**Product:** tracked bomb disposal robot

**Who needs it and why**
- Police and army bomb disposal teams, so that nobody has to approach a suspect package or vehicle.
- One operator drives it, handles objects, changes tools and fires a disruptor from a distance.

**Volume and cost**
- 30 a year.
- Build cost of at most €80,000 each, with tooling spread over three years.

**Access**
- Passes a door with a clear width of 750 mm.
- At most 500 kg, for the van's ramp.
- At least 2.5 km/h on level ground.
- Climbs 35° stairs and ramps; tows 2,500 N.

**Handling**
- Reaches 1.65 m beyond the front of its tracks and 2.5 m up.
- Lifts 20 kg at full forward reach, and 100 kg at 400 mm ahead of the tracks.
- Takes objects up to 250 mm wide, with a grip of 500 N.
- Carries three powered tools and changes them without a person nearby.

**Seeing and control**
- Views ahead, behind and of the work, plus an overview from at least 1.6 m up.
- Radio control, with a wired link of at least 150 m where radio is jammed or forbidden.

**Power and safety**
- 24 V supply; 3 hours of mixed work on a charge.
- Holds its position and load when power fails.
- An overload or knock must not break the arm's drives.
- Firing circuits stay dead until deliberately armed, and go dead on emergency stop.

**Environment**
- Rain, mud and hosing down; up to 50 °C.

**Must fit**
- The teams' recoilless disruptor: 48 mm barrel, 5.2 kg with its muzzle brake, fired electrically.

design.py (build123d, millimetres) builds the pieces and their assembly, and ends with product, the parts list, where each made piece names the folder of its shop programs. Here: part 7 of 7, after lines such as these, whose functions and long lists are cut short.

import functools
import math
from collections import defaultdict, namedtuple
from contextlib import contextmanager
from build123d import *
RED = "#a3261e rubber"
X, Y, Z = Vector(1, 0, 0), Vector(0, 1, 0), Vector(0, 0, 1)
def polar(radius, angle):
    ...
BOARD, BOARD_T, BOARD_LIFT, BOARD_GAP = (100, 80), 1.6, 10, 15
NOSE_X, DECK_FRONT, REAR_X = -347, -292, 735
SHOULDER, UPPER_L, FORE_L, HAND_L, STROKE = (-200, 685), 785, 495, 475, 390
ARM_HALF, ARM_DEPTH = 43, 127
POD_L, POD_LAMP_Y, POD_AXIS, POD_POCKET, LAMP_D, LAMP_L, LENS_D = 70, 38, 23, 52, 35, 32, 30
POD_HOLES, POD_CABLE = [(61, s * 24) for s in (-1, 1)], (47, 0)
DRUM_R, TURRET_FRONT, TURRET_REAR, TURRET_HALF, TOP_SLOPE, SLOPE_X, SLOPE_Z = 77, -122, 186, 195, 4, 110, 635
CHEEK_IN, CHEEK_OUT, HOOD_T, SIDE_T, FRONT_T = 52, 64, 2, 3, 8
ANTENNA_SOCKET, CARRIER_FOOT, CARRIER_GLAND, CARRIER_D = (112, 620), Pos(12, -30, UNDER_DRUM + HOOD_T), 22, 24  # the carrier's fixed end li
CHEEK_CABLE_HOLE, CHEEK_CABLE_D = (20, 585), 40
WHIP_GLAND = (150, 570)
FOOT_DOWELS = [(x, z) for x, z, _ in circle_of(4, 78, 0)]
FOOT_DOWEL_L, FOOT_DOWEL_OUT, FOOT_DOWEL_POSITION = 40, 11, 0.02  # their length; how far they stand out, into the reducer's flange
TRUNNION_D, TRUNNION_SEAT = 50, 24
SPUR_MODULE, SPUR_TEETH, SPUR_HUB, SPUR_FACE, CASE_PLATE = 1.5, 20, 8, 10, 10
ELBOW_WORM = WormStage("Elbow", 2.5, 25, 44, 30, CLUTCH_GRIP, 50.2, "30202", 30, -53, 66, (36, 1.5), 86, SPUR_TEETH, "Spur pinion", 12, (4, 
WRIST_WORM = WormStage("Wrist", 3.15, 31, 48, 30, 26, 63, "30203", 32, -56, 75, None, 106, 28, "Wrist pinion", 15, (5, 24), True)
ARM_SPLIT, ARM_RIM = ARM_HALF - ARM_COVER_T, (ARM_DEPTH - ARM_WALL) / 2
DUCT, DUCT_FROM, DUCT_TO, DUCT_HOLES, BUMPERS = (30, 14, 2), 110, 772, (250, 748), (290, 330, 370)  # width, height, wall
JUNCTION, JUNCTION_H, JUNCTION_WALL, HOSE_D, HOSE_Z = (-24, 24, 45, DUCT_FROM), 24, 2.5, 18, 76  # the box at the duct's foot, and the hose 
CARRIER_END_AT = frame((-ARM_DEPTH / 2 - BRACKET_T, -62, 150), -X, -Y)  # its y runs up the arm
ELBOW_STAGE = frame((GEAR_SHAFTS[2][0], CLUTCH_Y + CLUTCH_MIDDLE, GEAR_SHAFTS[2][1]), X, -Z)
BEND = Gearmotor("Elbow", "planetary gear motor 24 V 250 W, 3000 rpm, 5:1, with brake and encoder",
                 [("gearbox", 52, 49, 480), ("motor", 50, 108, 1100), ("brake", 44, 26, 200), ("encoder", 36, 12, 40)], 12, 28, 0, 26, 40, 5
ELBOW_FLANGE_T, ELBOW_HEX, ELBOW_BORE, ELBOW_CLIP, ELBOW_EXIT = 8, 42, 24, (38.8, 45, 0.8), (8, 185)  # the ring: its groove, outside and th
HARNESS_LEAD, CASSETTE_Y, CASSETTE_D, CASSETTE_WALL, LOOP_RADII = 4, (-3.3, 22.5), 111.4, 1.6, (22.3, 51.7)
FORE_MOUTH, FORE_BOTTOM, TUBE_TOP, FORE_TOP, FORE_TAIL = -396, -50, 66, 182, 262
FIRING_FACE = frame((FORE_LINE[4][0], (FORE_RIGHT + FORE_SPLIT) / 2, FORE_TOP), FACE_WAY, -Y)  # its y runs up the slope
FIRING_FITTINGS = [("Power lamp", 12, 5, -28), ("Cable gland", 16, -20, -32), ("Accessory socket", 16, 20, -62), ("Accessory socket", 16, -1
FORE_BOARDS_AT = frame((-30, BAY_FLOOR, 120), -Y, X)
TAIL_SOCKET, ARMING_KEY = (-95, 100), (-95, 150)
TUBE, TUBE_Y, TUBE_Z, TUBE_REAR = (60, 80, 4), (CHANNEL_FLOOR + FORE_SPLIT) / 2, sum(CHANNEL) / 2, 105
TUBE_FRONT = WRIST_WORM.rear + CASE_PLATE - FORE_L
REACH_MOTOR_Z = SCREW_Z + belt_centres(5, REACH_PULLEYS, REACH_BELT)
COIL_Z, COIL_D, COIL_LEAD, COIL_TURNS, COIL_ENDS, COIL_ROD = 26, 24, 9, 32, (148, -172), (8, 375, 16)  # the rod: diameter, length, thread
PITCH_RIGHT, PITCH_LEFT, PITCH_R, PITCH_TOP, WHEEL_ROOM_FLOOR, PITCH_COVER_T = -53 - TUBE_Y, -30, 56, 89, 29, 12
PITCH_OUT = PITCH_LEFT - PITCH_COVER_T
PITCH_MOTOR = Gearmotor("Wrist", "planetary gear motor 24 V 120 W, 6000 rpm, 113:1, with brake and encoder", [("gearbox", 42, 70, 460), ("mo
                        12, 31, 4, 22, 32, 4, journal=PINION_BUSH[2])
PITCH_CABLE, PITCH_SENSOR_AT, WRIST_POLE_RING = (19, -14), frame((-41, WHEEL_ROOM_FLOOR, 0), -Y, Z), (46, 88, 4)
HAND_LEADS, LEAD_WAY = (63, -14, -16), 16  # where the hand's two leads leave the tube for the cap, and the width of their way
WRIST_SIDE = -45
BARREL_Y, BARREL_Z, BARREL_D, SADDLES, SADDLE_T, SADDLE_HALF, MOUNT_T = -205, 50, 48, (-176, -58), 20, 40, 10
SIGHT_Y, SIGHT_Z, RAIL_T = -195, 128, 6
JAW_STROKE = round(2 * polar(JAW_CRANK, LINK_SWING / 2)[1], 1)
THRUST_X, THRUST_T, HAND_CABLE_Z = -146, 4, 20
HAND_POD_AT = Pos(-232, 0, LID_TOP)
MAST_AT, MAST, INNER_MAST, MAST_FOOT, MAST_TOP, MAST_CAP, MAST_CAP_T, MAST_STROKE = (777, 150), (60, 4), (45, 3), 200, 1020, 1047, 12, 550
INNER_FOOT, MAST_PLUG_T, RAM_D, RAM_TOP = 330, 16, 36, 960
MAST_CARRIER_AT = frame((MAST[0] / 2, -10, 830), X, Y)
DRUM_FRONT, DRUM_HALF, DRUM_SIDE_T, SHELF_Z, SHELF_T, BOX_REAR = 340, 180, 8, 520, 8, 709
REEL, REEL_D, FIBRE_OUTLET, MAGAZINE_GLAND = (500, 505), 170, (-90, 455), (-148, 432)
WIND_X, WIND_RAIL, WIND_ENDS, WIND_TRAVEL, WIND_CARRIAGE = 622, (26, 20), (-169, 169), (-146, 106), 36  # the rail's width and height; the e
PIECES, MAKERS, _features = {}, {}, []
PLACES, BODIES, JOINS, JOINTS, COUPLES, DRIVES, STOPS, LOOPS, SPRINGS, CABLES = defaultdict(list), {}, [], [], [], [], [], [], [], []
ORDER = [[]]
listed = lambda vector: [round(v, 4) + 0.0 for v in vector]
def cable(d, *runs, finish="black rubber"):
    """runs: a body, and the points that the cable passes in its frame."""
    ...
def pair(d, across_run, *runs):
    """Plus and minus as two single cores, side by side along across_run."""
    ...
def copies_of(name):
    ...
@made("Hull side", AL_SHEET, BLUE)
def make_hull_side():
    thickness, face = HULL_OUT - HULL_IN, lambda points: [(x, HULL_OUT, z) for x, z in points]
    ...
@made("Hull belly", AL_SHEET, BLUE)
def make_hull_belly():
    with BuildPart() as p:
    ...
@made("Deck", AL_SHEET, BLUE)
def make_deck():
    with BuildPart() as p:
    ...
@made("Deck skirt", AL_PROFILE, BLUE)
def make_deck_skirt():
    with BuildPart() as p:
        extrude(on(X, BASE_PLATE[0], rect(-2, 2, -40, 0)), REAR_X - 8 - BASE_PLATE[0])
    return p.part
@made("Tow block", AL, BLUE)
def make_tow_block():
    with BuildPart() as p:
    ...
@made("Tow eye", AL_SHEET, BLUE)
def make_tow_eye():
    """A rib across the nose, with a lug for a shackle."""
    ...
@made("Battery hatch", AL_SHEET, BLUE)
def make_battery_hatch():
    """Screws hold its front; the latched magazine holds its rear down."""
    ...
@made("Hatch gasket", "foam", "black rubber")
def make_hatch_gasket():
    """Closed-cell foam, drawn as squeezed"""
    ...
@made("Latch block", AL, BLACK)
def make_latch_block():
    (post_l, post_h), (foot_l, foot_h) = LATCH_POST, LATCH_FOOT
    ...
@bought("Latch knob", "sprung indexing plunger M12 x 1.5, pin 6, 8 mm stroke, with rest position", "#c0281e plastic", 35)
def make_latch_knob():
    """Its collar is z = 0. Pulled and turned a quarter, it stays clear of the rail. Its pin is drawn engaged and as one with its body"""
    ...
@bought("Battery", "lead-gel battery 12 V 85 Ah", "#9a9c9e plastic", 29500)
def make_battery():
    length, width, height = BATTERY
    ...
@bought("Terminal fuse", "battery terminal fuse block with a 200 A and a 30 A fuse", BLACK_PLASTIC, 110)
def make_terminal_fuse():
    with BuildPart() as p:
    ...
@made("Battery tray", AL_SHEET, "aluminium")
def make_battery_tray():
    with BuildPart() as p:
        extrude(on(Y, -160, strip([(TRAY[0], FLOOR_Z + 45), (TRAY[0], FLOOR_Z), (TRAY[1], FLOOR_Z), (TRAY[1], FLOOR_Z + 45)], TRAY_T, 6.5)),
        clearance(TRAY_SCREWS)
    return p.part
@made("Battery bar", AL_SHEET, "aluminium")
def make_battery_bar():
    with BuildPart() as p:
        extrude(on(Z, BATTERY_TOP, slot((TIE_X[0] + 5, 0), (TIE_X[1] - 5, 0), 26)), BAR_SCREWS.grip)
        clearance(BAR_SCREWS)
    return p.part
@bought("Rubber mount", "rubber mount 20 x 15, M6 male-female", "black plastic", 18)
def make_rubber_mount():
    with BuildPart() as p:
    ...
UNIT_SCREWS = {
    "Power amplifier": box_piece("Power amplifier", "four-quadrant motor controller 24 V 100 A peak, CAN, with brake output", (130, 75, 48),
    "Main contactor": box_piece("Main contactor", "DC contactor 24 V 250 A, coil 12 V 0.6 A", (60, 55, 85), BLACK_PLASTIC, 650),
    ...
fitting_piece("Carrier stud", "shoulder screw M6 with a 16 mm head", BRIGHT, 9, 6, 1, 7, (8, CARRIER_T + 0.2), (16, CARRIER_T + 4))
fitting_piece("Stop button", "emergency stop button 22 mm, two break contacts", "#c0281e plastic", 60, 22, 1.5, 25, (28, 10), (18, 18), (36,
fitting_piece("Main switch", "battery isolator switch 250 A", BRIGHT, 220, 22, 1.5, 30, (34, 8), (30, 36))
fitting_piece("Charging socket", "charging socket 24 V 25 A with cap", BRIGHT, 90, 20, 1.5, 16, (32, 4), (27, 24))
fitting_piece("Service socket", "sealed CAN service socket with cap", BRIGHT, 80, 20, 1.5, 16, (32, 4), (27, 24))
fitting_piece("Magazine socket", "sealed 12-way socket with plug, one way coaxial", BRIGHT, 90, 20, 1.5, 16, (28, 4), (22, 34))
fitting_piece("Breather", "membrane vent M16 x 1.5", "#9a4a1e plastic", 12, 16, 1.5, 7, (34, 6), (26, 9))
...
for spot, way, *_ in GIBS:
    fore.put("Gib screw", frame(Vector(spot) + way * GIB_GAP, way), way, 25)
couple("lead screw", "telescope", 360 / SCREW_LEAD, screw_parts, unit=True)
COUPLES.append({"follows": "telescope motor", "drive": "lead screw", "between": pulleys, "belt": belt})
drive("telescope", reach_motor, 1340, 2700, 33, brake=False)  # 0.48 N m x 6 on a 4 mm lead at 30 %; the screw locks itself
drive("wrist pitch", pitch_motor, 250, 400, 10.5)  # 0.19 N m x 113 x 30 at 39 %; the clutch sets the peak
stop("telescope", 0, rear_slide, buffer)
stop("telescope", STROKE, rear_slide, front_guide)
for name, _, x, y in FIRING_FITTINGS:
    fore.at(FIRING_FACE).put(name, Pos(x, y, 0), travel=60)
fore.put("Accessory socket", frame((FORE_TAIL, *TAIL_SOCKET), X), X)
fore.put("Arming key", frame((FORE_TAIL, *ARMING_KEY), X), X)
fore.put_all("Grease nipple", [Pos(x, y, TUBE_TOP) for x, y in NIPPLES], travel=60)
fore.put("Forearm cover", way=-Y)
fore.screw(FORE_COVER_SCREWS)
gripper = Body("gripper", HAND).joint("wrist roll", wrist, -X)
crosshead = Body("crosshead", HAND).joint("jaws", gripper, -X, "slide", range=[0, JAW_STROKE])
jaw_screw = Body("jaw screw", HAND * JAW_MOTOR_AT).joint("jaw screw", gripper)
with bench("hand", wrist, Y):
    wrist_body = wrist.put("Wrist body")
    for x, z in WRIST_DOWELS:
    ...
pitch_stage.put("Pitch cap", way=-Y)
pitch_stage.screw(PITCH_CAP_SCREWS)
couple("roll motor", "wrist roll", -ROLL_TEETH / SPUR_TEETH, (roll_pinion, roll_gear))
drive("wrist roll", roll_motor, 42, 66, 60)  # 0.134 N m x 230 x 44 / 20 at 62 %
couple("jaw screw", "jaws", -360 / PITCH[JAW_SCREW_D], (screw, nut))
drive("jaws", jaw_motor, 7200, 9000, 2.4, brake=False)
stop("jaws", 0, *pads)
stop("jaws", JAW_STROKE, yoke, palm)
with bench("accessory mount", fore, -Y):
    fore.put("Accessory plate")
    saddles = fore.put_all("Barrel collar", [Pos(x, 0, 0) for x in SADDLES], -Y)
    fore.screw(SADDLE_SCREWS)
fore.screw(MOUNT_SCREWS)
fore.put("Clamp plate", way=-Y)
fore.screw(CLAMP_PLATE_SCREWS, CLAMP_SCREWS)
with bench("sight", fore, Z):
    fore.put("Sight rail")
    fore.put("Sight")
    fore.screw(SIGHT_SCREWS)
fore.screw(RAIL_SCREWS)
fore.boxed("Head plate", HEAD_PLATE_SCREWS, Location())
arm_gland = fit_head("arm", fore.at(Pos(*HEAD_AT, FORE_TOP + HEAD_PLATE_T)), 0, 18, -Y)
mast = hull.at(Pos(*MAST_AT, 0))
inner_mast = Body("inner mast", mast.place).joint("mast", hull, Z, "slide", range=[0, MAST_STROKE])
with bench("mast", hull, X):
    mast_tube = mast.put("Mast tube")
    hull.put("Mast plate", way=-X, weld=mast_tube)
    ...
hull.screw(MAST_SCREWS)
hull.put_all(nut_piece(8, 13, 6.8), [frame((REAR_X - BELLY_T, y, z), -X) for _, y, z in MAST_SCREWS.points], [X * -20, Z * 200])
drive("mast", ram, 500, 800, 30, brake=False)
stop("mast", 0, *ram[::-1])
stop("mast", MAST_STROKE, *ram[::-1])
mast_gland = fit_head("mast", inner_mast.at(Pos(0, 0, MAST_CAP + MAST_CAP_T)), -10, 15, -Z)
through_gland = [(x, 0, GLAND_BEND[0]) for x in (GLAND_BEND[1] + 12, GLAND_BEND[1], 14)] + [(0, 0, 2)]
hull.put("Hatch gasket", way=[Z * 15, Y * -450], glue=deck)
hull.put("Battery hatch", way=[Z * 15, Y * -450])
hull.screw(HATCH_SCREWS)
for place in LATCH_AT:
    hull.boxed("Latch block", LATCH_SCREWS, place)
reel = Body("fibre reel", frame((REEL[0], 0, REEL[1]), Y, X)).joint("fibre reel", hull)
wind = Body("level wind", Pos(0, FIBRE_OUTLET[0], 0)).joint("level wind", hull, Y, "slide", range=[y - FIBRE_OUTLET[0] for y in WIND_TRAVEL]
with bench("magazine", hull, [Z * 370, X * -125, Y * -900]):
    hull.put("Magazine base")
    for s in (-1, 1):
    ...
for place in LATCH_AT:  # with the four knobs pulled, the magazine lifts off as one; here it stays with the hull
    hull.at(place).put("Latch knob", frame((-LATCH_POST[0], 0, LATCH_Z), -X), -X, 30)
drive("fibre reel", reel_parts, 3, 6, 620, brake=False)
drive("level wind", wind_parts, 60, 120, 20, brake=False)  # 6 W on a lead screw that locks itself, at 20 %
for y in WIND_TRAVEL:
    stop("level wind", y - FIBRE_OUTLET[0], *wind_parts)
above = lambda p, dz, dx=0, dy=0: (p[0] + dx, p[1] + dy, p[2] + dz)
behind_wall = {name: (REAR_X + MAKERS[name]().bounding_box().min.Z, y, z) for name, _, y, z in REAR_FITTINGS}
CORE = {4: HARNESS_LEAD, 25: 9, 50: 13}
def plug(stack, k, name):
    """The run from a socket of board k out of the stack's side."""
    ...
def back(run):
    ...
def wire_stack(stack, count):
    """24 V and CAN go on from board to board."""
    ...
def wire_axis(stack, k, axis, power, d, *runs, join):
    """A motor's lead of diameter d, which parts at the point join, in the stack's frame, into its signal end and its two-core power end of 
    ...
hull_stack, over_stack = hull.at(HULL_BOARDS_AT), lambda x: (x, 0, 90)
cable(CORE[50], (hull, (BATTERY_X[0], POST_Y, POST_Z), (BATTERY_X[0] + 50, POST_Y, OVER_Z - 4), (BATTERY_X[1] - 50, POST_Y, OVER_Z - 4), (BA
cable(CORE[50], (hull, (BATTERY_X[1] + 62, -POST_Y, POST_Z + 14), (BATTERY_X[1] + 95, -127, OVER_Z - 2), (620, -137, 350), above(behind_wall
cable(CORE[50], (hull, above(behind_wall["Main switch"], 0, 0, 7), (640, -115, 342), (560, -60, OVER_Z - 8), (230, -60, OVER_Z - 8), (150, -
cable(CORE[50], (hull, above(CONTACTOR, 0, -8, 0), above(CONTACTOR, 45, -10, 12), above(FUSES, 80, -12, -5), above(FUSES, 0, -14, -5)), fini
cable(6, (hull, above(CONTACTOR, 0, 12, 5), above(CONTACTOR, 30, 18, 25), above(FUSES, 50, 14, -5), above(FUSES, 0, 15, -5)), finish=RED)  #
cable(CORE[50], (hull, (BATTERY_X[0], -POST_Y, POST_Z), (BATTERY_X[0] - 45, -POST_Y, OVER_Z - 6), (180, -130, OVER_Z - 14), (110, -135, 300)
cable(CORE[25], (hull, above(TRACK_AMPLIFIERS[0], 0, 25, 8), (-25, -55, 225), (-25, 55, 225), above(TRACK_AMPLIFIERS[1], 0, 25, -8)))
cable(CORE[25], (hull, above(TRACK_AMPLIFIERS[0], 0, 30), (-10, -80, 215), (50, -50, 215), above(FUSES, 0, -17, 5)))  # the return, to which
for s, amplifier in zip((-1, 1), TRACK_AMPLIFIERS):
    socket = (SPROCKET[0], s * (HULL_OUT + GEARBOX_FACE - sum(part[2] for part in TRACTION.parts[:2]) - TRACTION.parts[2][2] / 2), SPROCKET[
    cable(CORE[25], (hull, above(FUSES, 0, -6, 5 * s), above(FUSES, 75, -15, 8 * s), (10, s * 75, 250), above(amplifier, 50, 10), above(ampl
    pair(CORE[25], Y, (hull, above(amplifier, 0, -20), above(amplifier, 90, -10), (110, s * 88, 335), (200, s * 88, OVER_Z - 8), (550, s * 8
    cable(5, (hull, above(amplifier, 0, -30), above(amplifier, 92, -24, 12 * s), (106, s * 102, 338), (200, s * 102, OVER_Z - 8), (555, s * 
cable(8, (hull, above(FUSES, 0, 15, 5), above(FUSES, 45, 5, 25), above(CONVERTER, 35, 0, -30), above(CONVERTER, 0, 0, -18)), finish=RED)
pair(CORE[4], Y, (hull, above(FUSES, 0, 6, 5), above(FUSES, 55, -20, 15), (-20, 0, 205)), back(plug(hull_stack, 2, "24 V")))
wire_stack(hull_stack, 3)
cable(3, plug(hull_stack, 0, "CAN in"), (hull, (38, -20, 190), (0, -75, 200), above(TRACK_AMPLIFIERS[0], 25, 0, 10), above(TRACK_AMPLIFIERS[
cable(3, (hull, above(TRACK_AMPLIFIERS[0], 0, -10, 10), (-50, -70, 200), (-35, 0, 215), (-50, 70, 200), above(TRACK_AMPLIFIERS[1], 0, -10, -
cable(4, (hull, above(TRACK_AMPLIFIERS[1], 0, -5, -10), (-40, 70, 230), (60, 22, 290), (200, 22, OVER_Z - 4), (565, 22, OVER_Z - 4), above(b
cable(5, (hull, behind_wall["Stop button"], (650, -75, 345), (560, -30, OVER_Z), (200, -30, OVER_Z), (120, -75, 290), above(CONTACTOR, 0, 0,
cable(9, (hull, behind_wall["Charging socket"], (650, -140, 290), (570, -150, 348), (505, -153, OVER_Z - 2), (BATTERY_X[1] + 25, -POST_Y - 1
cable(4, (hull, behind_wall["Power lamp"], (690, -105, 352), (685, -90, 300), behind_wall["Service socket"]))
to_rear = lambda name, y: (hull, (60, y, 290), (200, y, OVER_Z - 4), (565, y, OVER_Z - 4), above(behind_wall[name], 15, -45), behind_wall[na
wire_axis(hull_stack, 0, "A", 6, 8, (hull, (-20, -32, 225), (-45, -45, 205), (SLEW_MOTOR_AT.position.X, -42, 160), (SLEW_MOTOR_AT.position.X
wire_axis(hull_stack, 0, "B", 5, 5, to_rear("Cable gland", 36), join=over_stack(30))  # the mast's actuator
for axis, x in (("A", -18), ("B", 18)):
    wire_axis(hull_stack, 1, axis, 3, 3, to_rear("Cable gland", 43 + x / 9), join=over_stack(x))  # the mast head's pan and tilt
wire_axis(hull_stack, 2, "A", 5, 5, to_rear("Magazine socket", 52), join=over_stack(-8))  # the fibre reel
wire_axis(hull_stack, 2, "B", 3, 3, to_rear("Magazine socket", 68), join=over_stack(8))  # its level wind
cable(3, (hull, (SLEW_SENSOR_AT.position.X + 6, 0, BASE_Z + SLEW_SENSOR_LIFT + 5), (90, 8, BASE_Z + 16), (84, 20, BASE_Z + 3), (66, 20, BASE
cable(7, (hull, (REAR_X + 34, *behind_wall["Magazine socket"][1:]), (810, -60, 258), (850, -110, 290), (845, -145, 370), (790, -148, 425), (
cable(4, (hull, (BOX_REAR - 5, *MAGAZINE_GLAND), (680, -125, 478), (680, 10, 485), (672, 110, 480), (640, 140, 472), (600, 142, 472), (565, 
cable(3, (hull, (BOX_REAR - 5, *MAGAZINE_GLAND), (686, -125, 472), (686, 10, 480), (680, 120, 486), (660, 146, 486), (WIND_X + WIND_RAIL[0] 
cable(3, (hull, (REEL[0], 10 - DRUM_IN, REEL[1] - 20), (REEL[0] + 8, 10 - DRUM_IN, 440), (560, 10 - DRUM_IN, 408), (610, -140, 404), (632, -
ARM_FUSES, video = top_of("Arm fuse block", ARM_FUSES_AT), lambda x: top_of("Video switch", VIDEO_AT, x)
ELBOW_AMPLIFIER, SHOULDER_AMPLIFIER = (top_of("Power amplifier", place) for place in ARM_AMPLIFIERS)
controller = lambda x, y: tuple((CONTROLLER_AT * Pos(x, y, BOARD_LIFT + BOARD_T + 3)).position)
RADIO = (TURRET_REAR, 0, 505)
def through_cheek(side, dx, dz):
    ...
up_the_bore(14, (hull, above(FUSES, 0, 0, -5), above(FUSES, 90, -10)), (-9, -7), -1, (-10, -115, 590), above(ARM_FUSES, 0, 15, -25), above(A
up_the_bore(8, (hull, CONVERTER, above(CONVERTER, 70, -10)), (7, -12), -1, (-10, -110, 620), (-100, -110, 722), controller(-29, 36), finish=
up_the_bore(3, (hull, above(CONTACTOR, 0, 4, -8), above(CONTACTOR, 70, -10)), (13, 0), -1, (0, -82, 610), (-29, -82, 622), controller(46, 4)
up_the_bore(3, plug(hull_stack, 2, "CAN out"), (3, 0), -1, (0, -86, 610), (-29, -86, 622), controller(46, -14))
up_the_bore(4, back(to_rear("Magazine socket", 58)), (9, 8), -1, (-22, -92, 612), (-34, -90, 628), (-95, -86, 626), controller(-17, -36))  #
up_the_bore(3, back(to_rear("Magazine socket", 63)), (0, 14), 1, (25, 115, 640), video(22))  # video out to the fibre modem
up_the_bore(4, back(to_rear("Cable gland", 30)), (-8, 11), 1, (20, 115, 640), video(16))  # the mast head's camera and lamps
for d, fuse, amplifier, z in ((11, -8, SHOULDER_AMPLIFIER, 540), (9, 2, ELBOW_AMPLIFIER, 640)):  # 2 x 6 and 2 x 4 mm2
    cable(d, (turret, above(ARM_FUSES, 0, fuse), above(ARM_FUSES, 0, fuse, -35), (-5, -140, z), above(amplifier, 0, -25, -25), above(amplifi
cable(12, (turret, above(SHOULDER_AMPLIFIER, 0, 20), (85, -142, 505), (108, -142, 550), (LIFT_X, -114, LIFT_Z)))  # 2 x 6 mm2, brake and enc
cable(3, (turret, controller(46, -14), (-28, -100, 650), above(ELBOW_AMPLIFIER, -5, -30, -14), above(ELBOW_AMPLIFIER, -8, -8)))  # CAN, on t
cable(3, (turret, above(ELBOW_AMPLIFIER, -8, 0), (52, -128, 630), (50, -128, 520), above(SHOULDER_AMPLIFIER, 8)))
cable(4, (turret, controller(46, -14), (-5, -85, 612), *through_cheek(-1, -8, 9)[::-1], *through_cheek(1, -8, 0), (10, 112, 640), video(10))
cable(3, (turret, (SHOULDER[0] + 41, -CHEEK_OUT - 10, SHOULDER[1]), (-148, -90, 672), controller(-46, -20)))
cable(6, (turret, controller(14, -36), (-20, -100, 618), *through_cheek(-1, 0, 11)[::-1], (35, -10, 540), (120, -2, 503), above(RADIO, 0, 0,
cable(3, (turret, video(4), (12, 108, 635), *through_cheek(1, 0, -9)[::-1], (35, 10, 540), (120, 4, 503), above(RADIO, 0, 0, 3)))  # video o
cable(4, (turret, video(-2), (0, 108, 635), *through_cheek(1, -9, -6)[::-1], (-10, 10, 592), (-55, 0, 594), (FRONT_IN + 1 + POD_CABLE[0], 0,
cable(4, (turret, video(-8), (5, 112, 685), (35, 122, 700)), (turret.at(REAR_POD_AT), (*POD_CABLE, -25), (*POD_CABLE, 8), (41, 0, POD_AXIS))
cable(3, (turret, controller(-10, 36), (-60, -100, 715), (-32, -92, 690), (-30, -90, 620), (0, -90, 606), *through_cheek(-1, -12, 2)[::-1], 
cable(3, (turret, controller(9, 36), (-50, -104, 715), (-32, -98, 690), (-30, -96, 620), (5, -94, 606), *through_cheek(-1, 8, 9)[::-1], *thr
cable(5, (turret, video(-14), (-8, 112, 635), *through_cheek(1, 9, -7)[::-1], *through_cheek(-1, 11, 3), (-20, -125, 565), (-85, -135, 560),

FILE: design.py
cable(5, (turret, (TURRET_REAR + 40, -52.5, 510), (TURRET_REAR + 38, -110, 500), (TURRET_REAR + 29, -165, 525), (TURRET_REAR + 27, -172, 569)))  # the video antenna
cable(4, (turret, (-150, TURRET_HALF + 27, 649), (-150, TURRET_HALF + 30, 590), (-165, TURRET_HALF + 10, 535), (-172, 165, 545), (TURRET_FRONT - 22, *WHIP_GLAND), (TURRET_FRONT + 10, *WHIP_GLAND), (-40, 120, 580),
          *through_cheek(1, 0, 9)[::-1], (40, 14, 545), (120, 2, 511), above(RADIO, 4)))  # the data antenna
cable(3, (turret, (ANTENNA_SOCKET[0], 10 - TURRET_HALF, ANTENNA_SOCKET[1]), (95, -160, 612), (45, -110, 600), *through_cheek(-1, 12, -3)[::-1], (45, -12, 540), (120, 0, 498), above(RADIO, -4)))  # for a remote antenna

# ---- The arm's harness: over the carrier, through hose and junction box, up the duct, round the cassette and through the elbow's shaft
carrier_foot, carrier_end, duct_x = turret.at(CARRIER_FOOT), upper.at(CARRIER_END_AT), -ARM_DEPTH / 2 - 6
# The shoulder's bends every way, to a radius of 40, and is fixed at both ends: it is 815 mm long, of which the lowest arm takes 780.
# Its loop rolls into the channel as the arm goes forward, and out behind the turret as it folds back.
CARRIER_ARCH = [(150, -34, 628), (226, -48, 668), (251, -58, 745), (214, -62, 818), (140, -62, 860), (35, -62, 884), (-72, -62, 897), (-150, -62, 905), (-185, -62, 897)]
cable(CARRIER_D, (carrier_foot, (14, 0, 14), (45, 0, 14)), (turret, *CARRIER_ARCH), (carrier_end, (0, 20, 18), (0, 0, 18), (0, -14, 18)))
IN_JUNCTION = (-ARM_DEPTH / 2 - JUNCTION_H / 2 + 0.5, JUNCTION[0] + 6, HOSE_Z)
cable(HOSE_D, (carrier_end, (0, -14, 18), (0, -36, 18)), (upper, (IN_JUNCTION[0] - 5, -52, HOSE_Z + 11), above(IN_JUNCTION, 0, 0, -14), IN_JUNCTION), finish="#3b3d41 plastic")
to_carrier = lambda dx, dz: [*through_cheek(-1, dx, dz)[:0:-1], (CHEEK_CABLE_HOLE[0] + dx, -CHEEK_IN + 3, CHEEK_CABLE_HOLE[1] + dz), (12 + dx / 3, -34, 590)]
in_foot = carrier_foot, (0, 0, -6), (2, 0, 8), (14, 0, 14)
pair(CORE[4], X, (turret, above(ELBOW_AMPLIFIER, 0, 20), (62, -140, 640), (45, -110, 592), *to_carrier(12, -8)), in_foot)  # the elbow's motor
pair(CORE[4], X, (turret, above(ARM_FUSES, 0, 0, 0), (-68, -125, 590), (-15, -112, 570), *to_carrier(0, -15)), in_foot)  # the forearm's 24 V
for d, spot, *start in ((4, (15, 6), above(ELBOW_AMPLIFIER, 8, 28), (72, -140, 645), (52, -108, 600)), (4, (7, 15), controller(28, 36), (-50, -120, 715), (-25, -118, 640), (15, -104, 604)),
                        (3, (-7, 16), controller(-46, 14), (-120, -120, 700), (-40, -122, 640), (5, -104, 606))):  # the elbow's brake and encoder; the forearm's 12 V and CAN; the elbow's angle
    cable(d, (turret, *start, *to_carrier(*spot)), in_foot)
cable(4, (turret, video(-20), (-14, 112, 635), *through_cheek(1, -4, 5)[::-1], (16, -5, 584), (12, -26, 590)), in_foot)  # the arm's three cameras
up_the_duct = lambda x, y, top: [(x, y / 2, HOSE_Z + 14), (x, y, DUCT_FROM + 4), (x, y, 200), (x, y, top - 60), (x, y, top - 24)]
ELBOW_MOTOR_END = (5, -10, ELBOW_STAGE.position.Z - ELBOW_WORM.rear - CASE_PLATE - sum(part[2] for part in BEND.parts) - 2)
for y, finish in ((-10.2, RED), (-6, "black rubber"), (6, "black rubber")):  # the elbow's motor, two cores of 4 mm2, and its brake and encoder
    cable(CORE[4], (upper, IN_JUNCTION, *up_the_duct(duct_x - 2.5, y, DUCT_HOLES[0]), (duct_x + 8, y * 0.6, DUCT_HOLES[0] - 3), (duct_x + 22, y * 0.6, DUCT_HOLES[0] + 4), (-12, y / 2 - 8, DUCT_HOLES[0] + 18),
                    above(ELBOW_MOTOR_END, 0, y / 2)), finish=finish)
on_ring = lambda radius, angle, y, z=0: (polar(radius, angle)[0], y, z + polar(radius, angle)[1])
LOOP_AT, FROM_ELBOW = 42, []  # the angle of the U in the upper arm, from its x
for k, (y, finish) in enumerate(((-10.2, RED), (-6, "black rubber"), (6, "black rubber"), (10.2, "black rubber"))):  # the forearm's 24 V, two cores of 4 mm2; its 12 V and CAN; its cameras
    (inner, outer), lane, window = LOOP_RADII, (k - 1.5) * (HARNESS_LEAD + 0.1), ELBOW_EXIT[1]
    level, middle = ELBOW_EXIT[0] + lane, Vector(on_ring(sum(LOOP_RADII) / 2, LOOP_AT, ELBOW_EXIT[0] + lane, UPPER_L))
    bend = [tuple(middle + Vector(on_ring((outer - inner) / 2, LOOP_AT - a, 0))) for a in range(0, 181, 45)]
    FROM_ELBOW.append((fore, (lane, -64, 82)))
    cable(HARNESS_LEAD, (upper, IN_JUNCTION, *up_the_duct(duct_x + 2.5, y, DUCT_HOLES[1]), (duct_x + 5, lane, DUCT_HOLES[1] - 7), (duct_x + 14, lane + 1, DUCT_HOLES[1] + 5), (2 - outer, level - 3, UPPER_L - 16),
                         *[on_ring(outer, a, level, UPPER_L) for a in range(180, LOOP_AT + 10, -28)], *bend),
          (fore, *[on_ring(inner, a, level) for a in range(20, window - 44, 30)], on_ring(19, window - 16, level), on_ring(9, window + 12, level - 4), (lane * 0.8 - 1, level - 20, -3), (lane, -34, -4),
           (lane, -46, -4), (lane, -55.2, -0.2), (lane, -59, 9), (lane, -59, 30), (lane, -59, TUBE_TOP + 2)), FROM_ELBOW[-1], finish=finish)
cable(3, (upper, (-7, ARM_SPLIT - 6, UPPER_L + 41), (-30, 27, UPPER_L + 27), (-40, 26, UPPER_L), (-48, 18, UPPER_L - 26), (duct_x + 13, 4, DUCT_HOLES[1] - 4), (duct_x + 3, 5, DUCT_HOLES[1] - 12),
          *up_the_duct(duct_x - 3, 10.2, DUCT_HOLES[1] - 6)[::-1], IN_JUNCTION))  # the elbow's angle

fore_stack, beside_stack = fore.at(FORE_BOARDS_AT), lambda k, y: (56, y, BOARD_LIFT + 8 + k * (BOARD_GAP + BOARD_T))
firing_board = lambda x, y: (fore_stack, (x, y, BOARD_LIFT + 3 * BOARD_GAP + 4 * BOARD_T + 3))
for k, finish in enumerate((RED, "black rubber")):
    cable(CORE[4], FROM_ELBOW[k], (fore, (8 + 4 * k, -63, 98 - 4 * k), (26 + 4.5 * k, -64, 125), (22 + 4.5 * k, -72, 164 + 4 * k)), back(plug(fore_stack.at(Pos(4.2 * k - 2.1, 0, 0)), 0, "24 V")), finish=finish)
cable(3, FROM_ELBOW[2], back(plug(fore_stack, 0, "CAN in")))
wire_stack(fore_stack, 4)
TO_COIL, TO_TAIL = (70, -70, 140), (80, -80, 152)
wire_axis(fore_stack, 0, "A", 6, 8, (fore, (27, -88, 108), (30, TUBE_Y, REACH_MOTOR_Z)), join=beside_stack(0, 0))
for k, axis, power in ((0, "B", 6), (1, "A", 5), (1, "B", 5)):  # wrist pitch, roll and jaws
    wire_axis(fore_stack, k, axis, power, power + 1, (fore, TO_COIL), join=beside_stack(k, 16))
for axis in "AB":  # the arm head's pan and tilt
    wire_axis(fore_stack, 2, axis, 3, 3, (fore, TO_TAIL), join=beside_stack(2, 28))
for end in (TO_COIL, TO_TAIL):  # the cameras and lamps of hand and head
    cable(3, FROM_ELBOW[3], (fore, (22, -64, 88), (30, -64, 132), end))
cable(6, (fore, TO_TAIL, (190, -90, 152), (215, -95, 118), (FORE_TAIL - 7, *TAIL_SOCKET)))
cable(6, (fore, (FORE_TAIL + 24, *TAIL_SOCKET), (FORE_TAIL + 45, -125, 98), (FORE_TAIL + 20, -170, 115), (225, -215, 160), (180, -228, 200)), (arm_gland, *through_gland))
cable(6, (fore.at(FIRING_FACE), (-20, -32, 20), (-18, -12, 48)), (fore, (-95, -110, 222), (-30, -165, 200), (0, -190, 150), (-18, SIGHT_Y, SIGHT_Z + 2), (-40, SIGHT_Y, SIGHT_Z)))
cable(3, FROM_ELBOW[3], (fore, (-40, -67, 76), (-80, -67, 76), (-92, -70, 110)), (fore.at(FIRING_FACE), (-20, -32, -14), (-20, -32, 20)))  # the sight's camera
for (name, _, x, y), place in zip([FIRING_FITTINGS[0], *FIRING_FITTINGS[2:]], (19, 7, -5, -17)):  # the lamp that shows it armed, and the three firing channels
    cable(3, (fore.at(FIRING_FACE), (x, y, -7), (x, y, -14)), firing_board(-55, place), firing_board(-45, place))
cable(4, firing_board(45, 14), (fore, (60, -122, 150), (200, -110, 158), (FORE_TAIL - 24, *ARMING_KEY)))
cable(5, (fore.at(FIRING_FACE), (4, -100, 24), (20, -92, 48)), (fore, (-140, -150, 140), (-60, -156, 112), (120, -160, 108), (270, -175, 100), (312, -195, 70), (305, BARREL_Y, BARREL_Z + 3), (288, BARREL_Y, BARREL_Z)))  # the disruptor's firing lead

coil_point = lambda k: (COIL_ENDS[0] + (COIL_ENDS[1] - COIL_ENDS[0]) * k / (4 * COIL_TURNS), TUBE_Y + polar(COIL_D / 2, -90 * k)[0], COIL_Z + polar(COIL_D / 2, -90 * k)[1])
coil_points, BEHIND_MOTOR = [coil_point(k) for k in range(4 * COIL_TURNS + 1)], (-215, TUBE_Y + 4, 10)
# The coil's ends are tied to the rod's foot and to the wrist motor's lead. All its turns open alike; here half stay with each end
cable(COIL_LEAD, (fore, TO_COIL, (132, -70, 132), (150, -76, 80), *coil_points[:2 * COIL_TURNS]), (slide, *coil_points[2 * COIL_TURNS:], (-195, TUBE_Y + 11, 14), BEHIND_MOTOR))
cable(7, (slide, BEHIND_MOTOR, (-226, TUBE_Y, 18), (TUBE_FRONT + sum(part[2] for part in PITCH_MOTOR.parts) + 2, TUBE_Y, WRIST_WORM.motor_z)))
cable(3, (slide, BEHIND_MOTOR, (-250, TUBE_Y + 17, -12)), (pitch_stage, (WRIST_WORM.rear + 25, *PITCH_CABLE), (WRIST_WORM.rear, *PITCH_CABLE), (46, *PITCH_CABLE), (35, 22, -31), (0, 23, -46), (-31, 23, -35), (-42, 23, -20), (-42, 23, -7)))
for s, ends in ((1, [(60, 50, 26), (100, 58, 24), (118, 58, 14)]), (-1, [(62, 25, 22), (70, 0, 11)])):  # the roll motor; the slip ring, for jaws, camera and lamps
    x, y, z = above(HAND_LEADS, 2.55 * s)
    cable(5, (slide, BEHIND_MOTOR, (-228, TUBE_Y - 16, 5 + 2.55 * s), (-255, TUBE_Y - 20, 2.55 * s - 10), (-330, TUBE_Y - 19, 2.55 * s - 14)), (pitch_stage, (WRIST_WORM.rear + 14, y, z), (WRIST_WORM.rear - 4, y - 4, z), (x, PITCH_LEFT - 4, z), (x - 5, PITCH_OUT - 8, z), (x - 18, PITCH_OUT - 14, z + 3), (14, PITCH_OUT - 15, 2 * s - 3), (3, PITCH_OUT - 11, 2.55 * s), (0, PITCH_OUT - 2, 2.55 * s)),
          (wrist, (0, WRIST_SIDE - 10, 2.55 * s), (0, -40, 2.55 * s), (2.55 * s, -32, 6), (2.55 * s, -22, 23), (2.55 * s, -12, 29.6), (2.55 * s, 0, 32), (1 + 2.55 * s, 15, 28), (2 + 2.55 * s, 28, 17), (6, 38 + 2.55 * s, 22), (18, 40 + 2.55 * s, 27), (38, 40 + 2.55 * s, 27), *ends))
cable(5, (gripper, (29, 0, 8), (22, 8, 10), (16, 6, 2), (10, 0, 0)))
cable(3, (gripper, (29, 0, 16), (18, 0, HAND_CABLE_Z), (-100, 0, HAND_CABLE_Z), (-160, 0, HAND_CABLE_Z), (-176, 0, HAND_CABLE_Z)), (gripper.at(HAND_POD_AT), (*POD_CABLE, -1), (*POD_CABLE, 8), (41, 0, POD_AXIS)))

# ---- Mast and fibre
mast_end = mast.at(MAST_CARRIER_AT)

cable(6, (hull, behind_wall["Cable gland"], (REAR_X + 24, 35, 290), (800, 55, 330), (800, 85, 480), (800, 88, 800), (800, 76, 860), (806, 92, 905)), (mast_end, (0, 55, 18), (0, 14, 18), (0, -14, 18)))
cable(22, (mast_end, (0, -14, 18)), (mast, (48, -12, 560), (50, 18, 490)), (inner_mast, (48, 36, 570), (46, 32, 960), (46, 26, MAST_CAP)))
cable(6, (inner_mast, (46, 26, MAST_CAP - 10), (62, 28, MAST_CAP - 5), (74, 22, MAST_CAP - 35), (68, 8, MAST_CAP - 62), (50, 0, MAST_CAP - 55)), (mast_gland, *through_gland))
cable(4, (hull, (REAR_X + 22, 35, 288), (778, 38, 272), (778, 56, 245), (777, 92, MAST_FOOT + 35), (MAST_AT[0], MAST_AT[1] - RAM_D / 2, MAST_FOOT + 35)))
guide_hose = [(BOX_REAR + SIDE_T + 72, *FIBRE_OUTLET), (825, -78, 455), (862, -35, 452), (880, 30, 440)]  # a spiral hose keeps the fibre clear of the tracks
cable(20, (hull, *guide_hose), finish="grey plastic")
cable(4, (wind, (REEL[0] + 20, 0, REEL[1] - 74), *[(WIND_X + x, 0, FIBRE_OUTLET[1]) for x in (-18, 18)]), (hull, *[(x, *FIBRE_OUTLET) for x in (700, 745)], *guide_hose, (895, 75, 400), (915, 80, 200), (940, 60, 20), (1040, 40, 2)))


if __name__ == "__main__":
    assembly = Compound(children=[
        *copies_of("Hull belly"),  # Hull belly
        *copies_of("Hull side"),  # Hull side
        *copies_of("Deck"),  # Deck
        *copies_of("Deck skirt"),  # Deck skirt
        *copies_of("Tow block"),  # Tow block
        *copies_of("Tow eye"),  # Tow eye
        *copies_of("Dowel pin 12x70"),  # Dowel pin 12x70
        *copies_of("Button screw M8x22"),  # Button screw M8x22
        *copies_of("Crank pivot"),  # Crank pivot
        *copies_of("Nut M16"),  # Nut M16
        *copies_of("Crank hub"),  # Crank hub
        *copies_of("Crank arm"),  # Crank arm
        *copies_of("Crank lever"),  # Crank lever
        *copies_of("Crank bush"),  # Crank bush
        *copies_of("Wheel axle"),  # Wheel axle
        *copies_of("Axle washer"),  # Axle washer
        *copies_of("Countersunk screw M8x20"),  # Countersunk screw M8x20
        *copies_of("Bump stop"),  # Bump stop
        *copies_of("Tensioner block"),  # Tensioner block
        *copies_of("Cap screw M6x30"),  # Cap screw M6x30
        *copies_of("Tensioner rod"),  # Tensioner rod
        *copies_of("Idler spring"),  # Idler spring
        *copies_of("Idler slider"),  # Idler slider
        *copies_of("Nut M12"),  # Nut M12
        *copies_of("Idler axle"),  # Idler axle
        *copies_of("Fixed axle"),  # Fixed axle
        *copies_of("Roller axle"),  # Roller axle
        *copies_of("Return roller"),  # Return roller
        *copies_of("Roller hub"),  # Roller hub
        *copies_of("Countersunk screw M4x16"),  # Countersunk screw M4x16
        *copies_of("Bearing 6001 inner ring"),  # Bearing 6001 inner ring
        *copies_of("Bearing 6001 outer ring"),  # Bearing 6001 outer ring
        *copies_of("Roller washer"),  # Roller washer
        *copies_of("Countersunk screw M5x20"),  # Countersunk screw M5x20
        *copies_of("Roller cap"),  # Roller cap
        *copies_of("O-ring 32"),  # O-ring 32
        *copies_of("Wheel spring"),  # Wheel spring
        *copies_of("Spring pin"),  # Spring pin
        *copies_of("Spring anchor"),  # Spring anchor
        *copies_of("Drive housing"),  # Drive housing
        *copies_of("Bearing 6008 inner ring"),  # Bearing 6008 inner ring
        *copies_of("Bearing 6008 outer ring"),  # Bearing 6008 outer ring
        *copies_of("Drive seal"),  # Drive seal
        *copies_of("Drive shaft"),  # Drive shaft
        *copies_of("Lock nut M40"),  # Lock nut M40
        *copies_of("Traction gearbox"),  # Traction gearbox
        *copies_of("Traction motor"),  # Traction motor
        *copies_of("Traction brake"),  # Traction brake
        *copies_of("Traction encoder"),  # Traction encoder
        *copies_of("Traction output shaft"),  # Traction output shaft
        *copies_of("Cap screw M8x30"),  # Cap screw M8x30
        *copies_of("Inner sprocket rim"),  # Inner sprocket rim
        *copies_of("Sprocket spacer"),  # Sprocket spacer
        *copies_of("Outer sprocket rim"),  # Outer sprocket rim
        *copies_of("Sprocket cover"),  # Sprocket cover
        *copies_of("Cap screw M10x75"),  # Cap screw M10x75
        *copies_of("Countersunk screw M6x20"),  # Countersunk screw M6x20
        *copies_of("Road wheel"),  # Road wheel
        *copies_of("Wheel hub"),  # Wheel hub
        *copies_of("Countersunk screw M5x16"),  # Countersunk screw M5x16
        *copies_of("Bearing 6004 inner ring"),  # Bearing 6004 inner ring
        *copies_of("Bearing 6004 outer ring"),  # Bearing 6004 outer ring
        *copies_of("Wheel cap"),  # Wheel cap
        *copies_of("O-ring 88"),  # O-ring 88
        *copies_of("Track chain"),  # Track chain
        *copies_of("Track shoe"),  # Track shoe
        *copies_of("Track rivet"),  # Track rivet
        *copies_of("Track pad"),  # Track pad
        *copies_of("Stop button"),  # Stop button
        *copies_of("Panel nut M22"),  # Panel nut M22
        *copies_of("Main switch"),  # Main switch
        *copies_of("Charging socket"),  # Charging socket
        *copies_of("Panel nut M20"),  # Panel nut M20
        *copies_of("Service socket"),  # Service socket
        *copies_of("Power lamp"),  # Power lamp
        *copies_of("Cable gland"),  # Cable gland
        *copies_of("Magazine socket"),  # Magazine socket
        *copies_of("Breather"),  # Breather
        *copies_of("Drain plug"),  # Drain plug
        *copies_of("Rubber mount"),  # Rubber mount
        *copies_of("Carrier stud"),  # Carrier stud
        *copies_of("Electronics carrier"),  # Electronics carrier
        *copies_of("Power amplifier"),  # Power amplifier
        *copies_of("Cap screw M4x8"),  # Cap screw M4x8
        *copies_of("Main contactor"),  # Main contactor
        *copies_of("Fuse block"),  # Fuse block
        *copies_of("Voltage converter"),  # Voltage converter
        *copies_of("Standoff M3x10"),  # Standoff M3x10
        *copies_of("Axis board"),  # Axis board
        *copies_of("Standoff M3x15"),  # Standoff M3x15
        *copies_of("Cap screw M3x6"),  # Cap screw M3x6
        *copies_of("Cap screw M6x12"),  # Cap screw M6x12
        *copies_of("Battery tray"),  # Battery tray
        *copies_of("Countersunk screw M5x10"),  # Countersunk screw M5x10
        *copies_of("Standoff M6x241"),  # Standoff M6x241
        *copies_of("Battery"),  # Battery
        *copies_of("Battery bar"),  # Battery bar
        *copies_of("Cap screw M6x20"),  # Cap screw M6x20
        *copies_of("Terminal fuse"),  # Terminal fuse
        *copies_of("Turret base"),  # Turret base
        *copies_of("Base bush"),  # Base bush
        *copies_of("Turret gearbox"),  # Turret gearbox
        *copies_of("Turret motor"),  # Turret motor
        *copies_of("Turret brake"),  # Turret brake
        *copies_of("Turret encoder"),  # Turret encoder
        *copies_of("Turret output shaft"),  # Turret output shaft
        *copies_of("Countersunk screw M6x25"),  # Countersunk screw M6x25
        *copies_of("Slewing pinion"),  # Slewing pinion
        *copies_of("Dowel pin 8x20"),  # Dowel pin 8x20
        *copies_of("Pinion bridge"),  # Pinion bridge
        *copies_of("Bridge bush"),  # Bridge bush
        *copies_of("Angle sensor"),  # Angle sensor
        *copies_of("Slewing ring outer"),  # Slewing ring outer
        *copies_of("Slewing ring inner"),  # Slewing ring inner
        *copies_of("Countersunk screw M8x25"),  # Countersunk screw M8x25
        *copies_of("Corner block"),  # Corner block
        *copies_of("Turret floor"),  # Turret floor
        *copies_of("Right cheek"),  # Right cheek
        *copies_of("Reducer case"),  # Reducer case
        *copies_of("Reducer flange"),  # Reducer flange
        *copies_of("Reducer input shaft"),  # Reducer input shaft
        *copies_of("Dowel pin 10x40"),  # Dowel pin 10x40
        *copies_of("Arm foot plate"),  # Arm foot plate
        *copies_of("Upper arm"),  # Upper arm
        *copies_of("Layshaft bush"),  # Layshaft bush
        *copies_of("Thrust washer"),  # Thrust washer
        *copies_of("Gear bush"),  # Gear bush
        *copies_of("Grommet 22"),  # Grommet 22
        *copies_of("Bearing 16013 inner ring"),  # Bearing 16013 inner ring
        *copies_of("Bearing 16013 outer ring"),  # Bearing 16013 outer ring
        *copies_of("Bearing retainer"),  # Bearing retainer
        *copies_of("Countersunk screw M4x12"),  # Countersunk screw M4x12
        *copies_of("Elbow shaft"),  # Elbow shaft
        *copies_of("Elbow gear"),  # Elbow gear
        *copies_of("Spiral ring"),  # Spiral ring
        *copies_of("Layshaft"),  # Layshaft
        *copies_of("Elbow pinion"),  # Elbow pinion
        *copies_of("Gear shaft"),  # Gear shaft
        *copies_of("Gear spacer"),  # Gear spacer
        *copies_of("Dowel pin 8x12"),  # Dowel pin 8x12
        *copies_of("Elbow gear case"),  # Elbow gear case
        *copies_of("Bearing 30202 inner ring"),  # Bearing 30202 inner ring
        *copies_of("Bearing 30202 outer ring"),  # Bearing 30202 outer ring
        *copies_of("Clutch hub"),  # Clutch hub
        *copies_of("Sintered lining"),  # Sintered lining
        *copies_of("Elbow worm wheel"),  # Elbow worm wheel
        *copies_of("Pressure ring"),  # Pressure ring
        *copies_of("Disc spring"),  # Disc spring
        *copies_of("Lock nut M30"),  # Lock nut M30
        *copies_of("Elbow worm"),  # Elbow worm
        *copies_of("Bearing plug"),  # Bearing plug
        *copies_of("Spur pinion"),  # Spur pinion
        *copies_of("Dowel pin 4x20"),  # Dowel pin 4x20
        *copies_of("Elbow motor plate"),  # Elbow motor plate
        *copies_of("Elbow gearbox"),  # Elbow gearbox
        *copies_of("Elbow motor"),  # Elbow motor
        *copies_of("Elbow brake"),  # Elbow brake
        *copies_of("Elbow encoder"),  # Elbow encoder
        *copies_of("Elbow output shaft"),  # Elbow output shaft
        *copies_of("Countersunk screw M4x20"),  # Countersunk screw M4x20
        *copies_of("Button screw M5x16"),  # Button screw M5x16
        *copies_of("Middle pinion"),  # Middle pinion
        *copies_of("Clutch pinion"),  # Clutch pinion
        *copies_of("Layshaft gear"),  # Layshaft gear
        *copies_of("Middle gear"),  # Middle gear
        *copies_of("Harness cassette"),  # Harness cassette
        *copies_of("Pole ring"),  # Pole ring
        *copies_of("Arm post"),  # Arm post
        *copies_of("Upper arm cover"),  # Upper arm cover
        *copies_of("Cover bush"),  # Cover bush
        *copies_of("Elbow bush"),  # Elbow bush
        *copies_of("Button screw M4x20"),  # Button screw M4x20
        *copies_of("Button screw M5x20"),  # Button screw M5x20
        *copies_of("Spacer 4x12"),  # Spacer 4x12
        *copies_of("Cable duct"),  # Cable duct
        *copies_of("Duct cap"),  # Duct cap
        *copies_of("Arm bumper"),  # Arm bumper
        *copies_of("Junction box"),  # Junction box
        *copies_of("Cap screw M4x30"),  # Cap screw M4x30
        *copies_of("Carrier bracket"),  # Carrier bracket
        *copies_of("Button screw M4x10"),  # Button screw M4x10
        *copies_of("Carrier end"),  # Carrier end
        *copies_of("Trunnion"),  # Trunnion
        *copies_of("Left cheek"),  # Left cheek
        *copies_of("Bearing 6812 inner ring"),  # Bearing 6812 inner ring
        *copies_of("Bearing 6812 outer ring"),  # Bearing 6812 outer ring
        *copies_of("Slewing gear"),  # Slewing gear
        *copies_of("Turret pole ring"),  # Turret pole ring
        *copies_of("Video switch"),  # Video switch
        *copies_of("Motor bell"),  # Motor bell
        *copies_of("Shoulder gearbox"),  # Shoulder gearbox
        *copies_of("Shoulder motor"),  # Shoulder motor
        *copies_of("Shoulder brake"),  # Shoulder brake
        *copies_of("Shoulder encoder"),  # Shoulder encoder
        *copies_of("Shoulder output shaft"),  # Shoulder output shaft
        *copies_of("Washer M6"),  # Washer M6
        *copies_of("Friction lining"),  # Friction lining
        *copies_of("Clutch sprocket"),  # Clutch sprocket
        *copies_of("Light disc spring"),  # Light disc spring
        *copies_of("Shoulder sprocket"),  # Shoulder sprocket
        *copies_of("Set screw M8x10"),  # Set screw M8x10
        *copies_of("Shoulder chain"),  # Shoulder chain
        *copies_of("Controller board"),  # Controller board
        *copies_of("Arm fuse block"),  # Arm fuse block
        *copies_of("Camera recess"),  # Camera recess
        *copies_of("Recess end"),  # Recess end
        *copies_of("Grommet 6"),  # Grommet 6
        *copies_of("Camera pod"),  # Camera pod
        *copies_of("Lamp"),  # Lamp
        *copies_of("Driving camera"),  # Driving camera
        *copies_of("Set screw M3x5"),  # Set screw M3x5
        *copies_of("Turret front"),  # Turret front
        *copies_of("Accessory socket"),  # Accessory socket
        *copies_of("Channel cover"),  # Channel cover
        *copies_of("Carrier foot"),  # Carrier foot
        *copies_of("Radio unit"),  # Radio unit
        *copies_of("Cap screw M5x12"),  # Cap screw M5x12
        *copies_of("Standoff M4x128"),  # Standoff M4x128
        *copies_of("Left hood"),  # Left hood
        *copies_of("Antenna bracket"),  # Antenna bracket
        *copies_of("Nut M4"),  # Nut M4
        *copies_of("Rod antenna"),  # Rod antenna
        *copies_of("Panel nut M12"),  # Panel nut M12
        *copies_of("Left turret side"),  # Left turret side
        *copies_of("Antenna socket"),  # Antenna socket
        *copies_of("Standoff M4x52"),  # Standoff M4x52
        *copies_of("Right hood"),  # Right hood
        *copies_of("Right turret side"),  # Right turret side
        *copies_of("Whip antenna"),  # Whip antenna
        *copies_of("Forearm"),  # Forearm
        *copies_of("Harness cover"),  # Harness cover
        *copies_of("Countersunk screw M3x10"),  # Countersunk screw M3x10
        *copies_of("Firing board"),  # Firing board
        *copies_of("Telescope tube"),  # Telescope tube
        *copies_of("Tube flange"),  # Tube flange
        *copies_of("Wrist gearbox"),  # Wrist gearbox
        *copies_of("Wrist motor"),  # Wrist motor
        *copies_of("Wrist brake"),  # Wrist brake
        *copies_of("Wrist encoder"),  # Wrist encoder
        *copies_of("Wrist output shaft"),  # Wrist output shaft
        *copies_of("Pitch pinion"),  # Pitch pinion
        *copies_of("Pitch housing"),  # Pitch housing
        *copies_of("Bearing 16008 inner ring"),  # Bearing 16008 inner ring
        *copies_of("Bearing 16008 outer ring"),  # Bearing 16008 outer ring
        *copies_of("Pinion bush"),  # Pinion bush
        *copies_of("Bearing 30203 inner ring"),  # Bearing 30203 inner ring
        *copies_of("Bearing 30203 outer ring"),  # Bearing 30203 outer ring
        *copies_of("Cone hub"),  # Cone hub
        *copies_of("Wrist worm wheel"),  # Wrist worm wheel
        *copies_of("Cone ring"),  # Cone ring
        *copies_of("Wide disc spring"),  # Wide disc spring
        *copies_of("Wrist pole ring"),  # Wrist pole ring
        *copies_of("Wrist worm"),  # Wrist worm
        *copies_of("Bearing cap"),  # Bearing cap
        *copies_of("Wrist pinion"),  # Wrist pinion
        *copies_of("Dowel pin 5x24"),  # Dowel pin 5x24
        *copies_of("Dowel pin 6x16"),  # Dowel pin 6x16
        *copies_of("Pitch cover"),  # Pitch cover
        *copies_of("Bearing 16007 inner ring"),  # Bearing 16007 inner ring
        *copies_of("Bearing 16007 outer ring"),  # Bearing 16007 outer ring
        *copies_of("Front guide"),  # Front guide
        *copies_of("Wiper lip"),  # Wiper lip
        *copies_of("Wiper frame"),  # Wiper frame
        *copies_of("Rear slide"),  # Rear slide
        *copies_of("Lead screw"),  # Lead screw
        *copies_of("Lead nut"),  # Lead nut
        *copies_of("Bulkhead"),  # Bulkhead
        *copies_of("Bearing 7201 inner ring"),  # Bearing 7201 inner ring
        *copies_of("Bearing 7201 outer ring"),  # Bearing 7201 outer ring
        *copies_of("Coil rod"),  # Coil rod
        *copies_of("Telescope gearbox"),  # Telescope gearbox
        *copies_of("Telescope motor"),  # Telescope motor
        *copies_of("Telescope encoder"),  # Telescope encoder
        *copies_of("Telescope output shaft"),  # Telescope output shaft
        *copies_of("Shim 12"),  # Shim 12
        *copies_of("Belt flange"),  # Belt flange
        *copies_of("Telescope pulley"),  # Telescope pulley
        *copies_of("Telescope belt"),  # Telescope belt
        *copies_of("Lock nut M12"),  # Lock nut M12
        *copies_of("Gib screw"),  # Gib screw
        *copies_of("Arming key"),  # Arming key
        *copies_of("Grease nipple"),  # Grease nipple
        *copies_of("Forearm cover"),  # Forearm cover
        *copies_of("Button screw M4x12"),  # Button screw M4x12
        *copies_of("Wrist body"),  # Wrist body
        *copies_of("Pitch shaft"),  # Pitch shaft
        *copies_of("Bearing 6910 inner ring"),  # Bearing 6910 inner ring
        *copies_of("Bearing 6910 outer ring"),  # Bearing 6910 outer ring
        *copies_of("Bearing spacer"),  # Bearing spacer
        *copies_of("Roll seal"),  # Roll seal
        *copies_of("Gripper body"),  # Gripper body
        *copies_of("Crosshead yoke"),  # Crosshead yoke
        *copies_of("Crosshead"),  # Crosshead
        *copies_of("Crank roller"),  # Crank roller
        *copies_of("Finger"),  # Finger
        *copies_of("Jaw pad"),  # Jaw pad
        *copies_of("Inner link"),  # Inner link
        *copies_of("Link bush"),  # Link bush
        *copies_of("Dowel pin 8x32"),  # Dowel pin 8x32
        *copies_of("Outer link"),  # Outer link
        *copies_of("Dowel pin 8x28"),  # Dowel pin 8x28
        *copies_of("Dowel pin 8x45"),  # Dowel pin 8x45
        *copies_of("Gripper lid"),  # Gripper lid
        *copies_of("Countersunk screw M5x25"),  # Countersunk screw M5x25
        *copies_of("Thrust bearing"),  # Thrust bearing
        *copies_of("Roll spindle"),  # Roll spindle
        *copies_of("Jaw gearbox"),  # Jaw gearbox
        *copies_of("Jaw motor"),  # Jaw motor
        *copies_of("Jaw encoder"),  # Jaw encoder
        *copies_of("Jaw output shaft"),  # Jaw output shaft
        *copies_of("Rear thrust bearing"),  # Rear thrust bearing
        *copies_of("Jaw screw"),  # Jaw screw
        *copies_of("Roll gear"),  # Roll gear
        *copies_of("Spindle nut"),  # Spindle nut
        *copies_of("Wrist plate"),  # Wrist plate
        *copies_of("Grommet 12"),  # Grommet 12
        *copies_of("Roll gearbox"),  # Roll gearbox
        *copies_of("Roll motor"),  # Roll motor
        *copies_of("Roll brake"),  # Roll brake
        *copies_of("Roll output shaft"),  # Roll output shaft
        *copies_of("Roll pinion"),  # Roll pinion
        *copies_of("Slip ring stator"),  # Slip ring stator
        *copies_of("Button screw M3x8"),  # Button screw M3x8
        *copies_of("Slip ring rotor"),  # Slip ring rotor
        *copies_of("Standoff M4x93"),  # Standoff M4x93
        *copies_of("Wrist cap"),  # Wrist cap
        *copies_of("Lock nut M20"),  # Lock nut M20
        *copies_of("Pitch cap"),  # Pitch cap
        *copies_of("Accessory plate"),  # Accessory plate
        *copies_of("Barrel collar"),  # Barrel collar
        *copies_of("Disruptor"),  # Disruptor
        *copies_of("Muzzle brake"),  # Muzzle brake
        *copies_of("Clamp plate"),  # Clamp plate
        *copies_of("Cap screw M6x50"),  # Cap screw M6x50
        *copies_of("Sight rail"),  # Sight rail
        *copies_of("Sight"),  # Sight
        *copies_of("Head plate"),  # Head plate
        *copies_of("Head socket"),  # Head socket
        *copies_of("Angled gland"),  # Angled gland
        *copies_of("Dowel pin 4x30"),  # Dowel pin 4x30
        *copies_of("Yoke base"),  # Yoke base
        *copies_of("Head gearbox"),  # Head gearbox
        *copies_of("Head motor"),  # Head motor
        *copies_of("Head output shaft"),  # Head output shaft
        *copies_of("Pan pinion"),  # Pan pinion
        *copies_of("Bearing 6805 inner ring"),  # Bearing 6805 inner ring
        *copies_of("Bearing 6805 outer ring"),  # Bearing 6805 outer ring
        *copies_of("Head spigot"),  # Head spigot
        *copies_of("Circlip 25"),  # Circlip 25
        *copies_of("Yoke floor"),  # Yoke floor
        *copies_of("Yoke lid"),  # Yoke lid
        *copies_of("Camera shell"),  # Camera shell
        *copies_of("Zoom camera"),  # Zoom camera
        *copies_of("Tilt pin"),  # Tilt pin
        *copies_of("Shell cap"),  # Shell cap
        *copies_of("Lamp housing"),  # Lamp housing
        *copies_of("Tilt hub"),  # Tilt hub
        *copies_of("Yoke leg"),  # Yoke leg
        *copies_of("Bearing 6801 inner ring"),  # Bearing 6801 inner ring
        *copies_of("Bearing 6801 outer ring"),  # Bearing 6801 outer ring
        *copies_of("Cap screw M4x60"),  # Cap screw M4x60
        *copies_of("Star knob"),  # Star knob
        *copies_of("Mast tube"),  # Mast tube
        *copies_of("Mast plate"),  # Mast plate
        *copies_of("Inner mast"),  # Inner mast
        *copies_of("Mast cap"),  # Mast cap
        *copies_of("Mast guide"),  # Mast guide
        *copies_of("Mast slide"),  # Mast slide
        *copies_of("Mast actuator case"),  # Mast actuator case
        *copies_of("Mast actuator rod"),  # Mast actuator rod
        *copies_of("Mast plug"),  # Mast plug
        *copies_of("Button screw M4x6"),  # Button screw M4x6
        *copies_of("Nut M8"),  # Nut M8
        *copies_of("Hatch gasket"),  # Hatch gasket
        *copies_of("Battery hatch"),  # Battery hatch
        *copies_of("Latch block"),  # Latch block
        *copies_of("Magazine base"),  # Magazine base
        *copies_of("Magazine rail"),  # Magazine rail
        *copies_of("Fibre modem"),  # Fibre modem
        *copies_of("Drum hood"),  # Drum hood
        *copies_of("Left drum side"),  # Left drum side
        *copies_of("Right drum side"),  # Right drum side
        *copies_of("Reel axle"),  # Reel axle
        *copies_of("Reel drum"),  # Reel drum
        *copies_of("Magazine shelf"),  # Magazine shelf
        *copies_of("Box side"),  # Box side
        *copies_of("Holder frame"),  # Holder frame
        *copies_of("Holder fork"),  # Holder fork
        *copies_of("Drill"),  # Drill
        *copies_of("Tool cradle"),  # Tool cradle
        *copies_of("Tool peg"),  # Tool peg
        *copies_of("Ball detent"),  # Ball detent
        *copies_of("Cutter"),  # Cutter
        *copies_of("Window breaker"),  # Window breaker
        *copies_of("Level wind rail"),  # Level wind rail
        *copies_of("Level wind carriage"),  # Level wind carriage
        *copies_of("Box cover"),  # Box cover
        *copies_of("Fibre outlet"),  # Fibre outlet
        *copies_of("Panel nut M16"),  # Panel nut M16
        *copies_of("Latch knob"),  # Latch knob
    ])
    product = {
        "name": "Telerob tEODor bomb disposal robot",
        "yearly": 30,

        "pieces": {name: {**entry, **({"threads": MAKERS[name]().features["threads"]} if MAKERS[name]().features["threads"] else {})} for name, entry in PIECES.items()},
        "bodies": BODIES,
        "joins": JOINS,
        "joints": JOINTS,
        "stops": STOPS,
        "loops": LOOPS,
        "couples": COUPLES,
        "springs": SPRINGS,
        "drives": DRIVES,
        # Dowels that carry a joint's torque have no play: each pair is screwed together, drilled and reamed in one pass, match-marked, and kept as a set.
        # The arm's four must also enter the reducer's flange; its drill jig is centred in the trunnion's seat.
        "tolerances": {"together": [["Upper arm", "Arm foot plate"], ["Forearm", "Elbow shaft"], ["Wrist body", "Pitch shaft"]],
                       "Upper arm": {"general": "ISO 2768-mK", "datums": [[0, ARM_SPLIT, 0], [TRUNNION_D / 2, TRUNNION_SEAT / 2 - ARM_HALF, 0], [FOOT_DOWELS[0][0], ARM_SPLIT - 2, 0]],
                                     "features": [{"at": listed((x, ARM_SPLIT - 2, z)), "d": 10, "size": "H7", "position": FOOT_DOWEL_POSITION} for x, z in FOOT_DOWELS]}},
        "tools": [{"on": "Gripper body-1", "at": gripper.point(40 - HAND_L, 0, 0), "payload_kg": 20}],  # the rating at full reach; it rises to 100 kg close in
        # Rails: 24 V from two 12 V 85 Ah batteries, through the 200 A fuse on the plus post and the main switch; the charging socket has the 30 A fuse.
        #   24 V drives, 200 A, through the main contactor to the fuse block: 100 A for each track, 25 A for the hull's boards, 70 A up the turret's bore to the arm's
        #     fuse block (shoulder 40 A, elbow 25 A, forearm 25 A). The contactor's 12 V coil is fed by the controller, through the stop button and the watchdog's switch;
        #     when it drops, all brakes close and the firing board goes dead.
        #   12 V, 25 A, from the converter on the block's 20 A fuse, ahead of the contactor: controller, video switch and cameras, lamps, radio, fibre modem.
        #   Every core bears its fuse: 50 mm2 behind 200 A, 25 mm2 behind 100, 10 mm2 behind 70, 6 mm2 behind 40, 4 mm2 behind 25 and 30, 2.5 mm2 behind 20.
        # Power amplifiers (100 A peak; brake output and encoder input), one each: left and right track (95 A peak; two 25 mm2 cores and a signal lead over the batteries),
        #   shoulder (42 A; 2 x 6 mm2 in the turret), elbow (26 A; two 4 mm2 cores and a signal lead over the carrier).
        # Axis boards (two bridges of 15 A peak each, limited to their motor's peak, with brake output, encoder and angle sensor inputs), each fed by two 4 mm2 cores:
        #   hull: turret (13 A, 1.5 mm2) and mast; mast head pan and tilt, by the rear gland and the mast's carrier; fibre reel (4 A) and level wind, by the magazine's socket;
        #   forearm, through the elbow's cassette: telescope (13 A) and wrist pitch (10 A) on 1.5 mm2; roll (5 A) and jaws (6.5 A) on 0.75 mm2, by the coiled lead,
        #     the jaws also by two ways a pole of the slip ring; arm head pan and tilt.
        # Firing board, in the forearm: three channels of 2 A, to the three sockets on its front face; the disruptor's lead is in the lowest. A socket is shorted and cut off on both poles
        #   until contactor, arming key, arming relay and its own relay have all closed; the green lamp shows it armed.
        # Controller board: radio and fibre ports, watchdog, lamp switches, the shoulder's and elbow's angle sensors, and the master of the CAN bus, which runs down the bore to the
        #   hull's boards, the track amplifiers and the service socket, and in the turret to the arm's amplifiers, the video switch and, in the forearm's 12 V lead, the forearm's boards.
        # Video switch, in the turret: front, rear, mast, arm head, sight and gripper camera and the front socket come in; one output goes to the radio's transmitter, one to the fibre modem.
        # The motors are closed in, and shed their heat through their flanges into the aluminium frames.
        "cables": CABLES,
        "order": ORDER[0],
        "spec": {"grams": 375000, "volts": 24, "run_hours": 3, "size": [None, 685, None]},
        "show": [{"move": {"left sprocket": -120, "right sprocket": -120, "mast": 300, "mast tilt": -15, "jaws": JAW_STROKE}, "seconds": 1.3},
                 {"move": {"shoulder": 85, "elbow": -65, "telescope": 300, "wrist pitch": -20, "wrist roll": 90, "arm tilt": 10}, "seconds": 1.7},
                 {"move": {"jaws": 10}, "seconds": 0.7},
                 {"move": {"shoulder": 35, "elbow": -55, "telescope": 100, "wrist pitch": 5}, "seconds": 1.3},
                 {"move": {"turret": 70, "mast pan": 45, "arm pan": 20, "wrist roll": 0}, "seconds": 1.3}],
    }
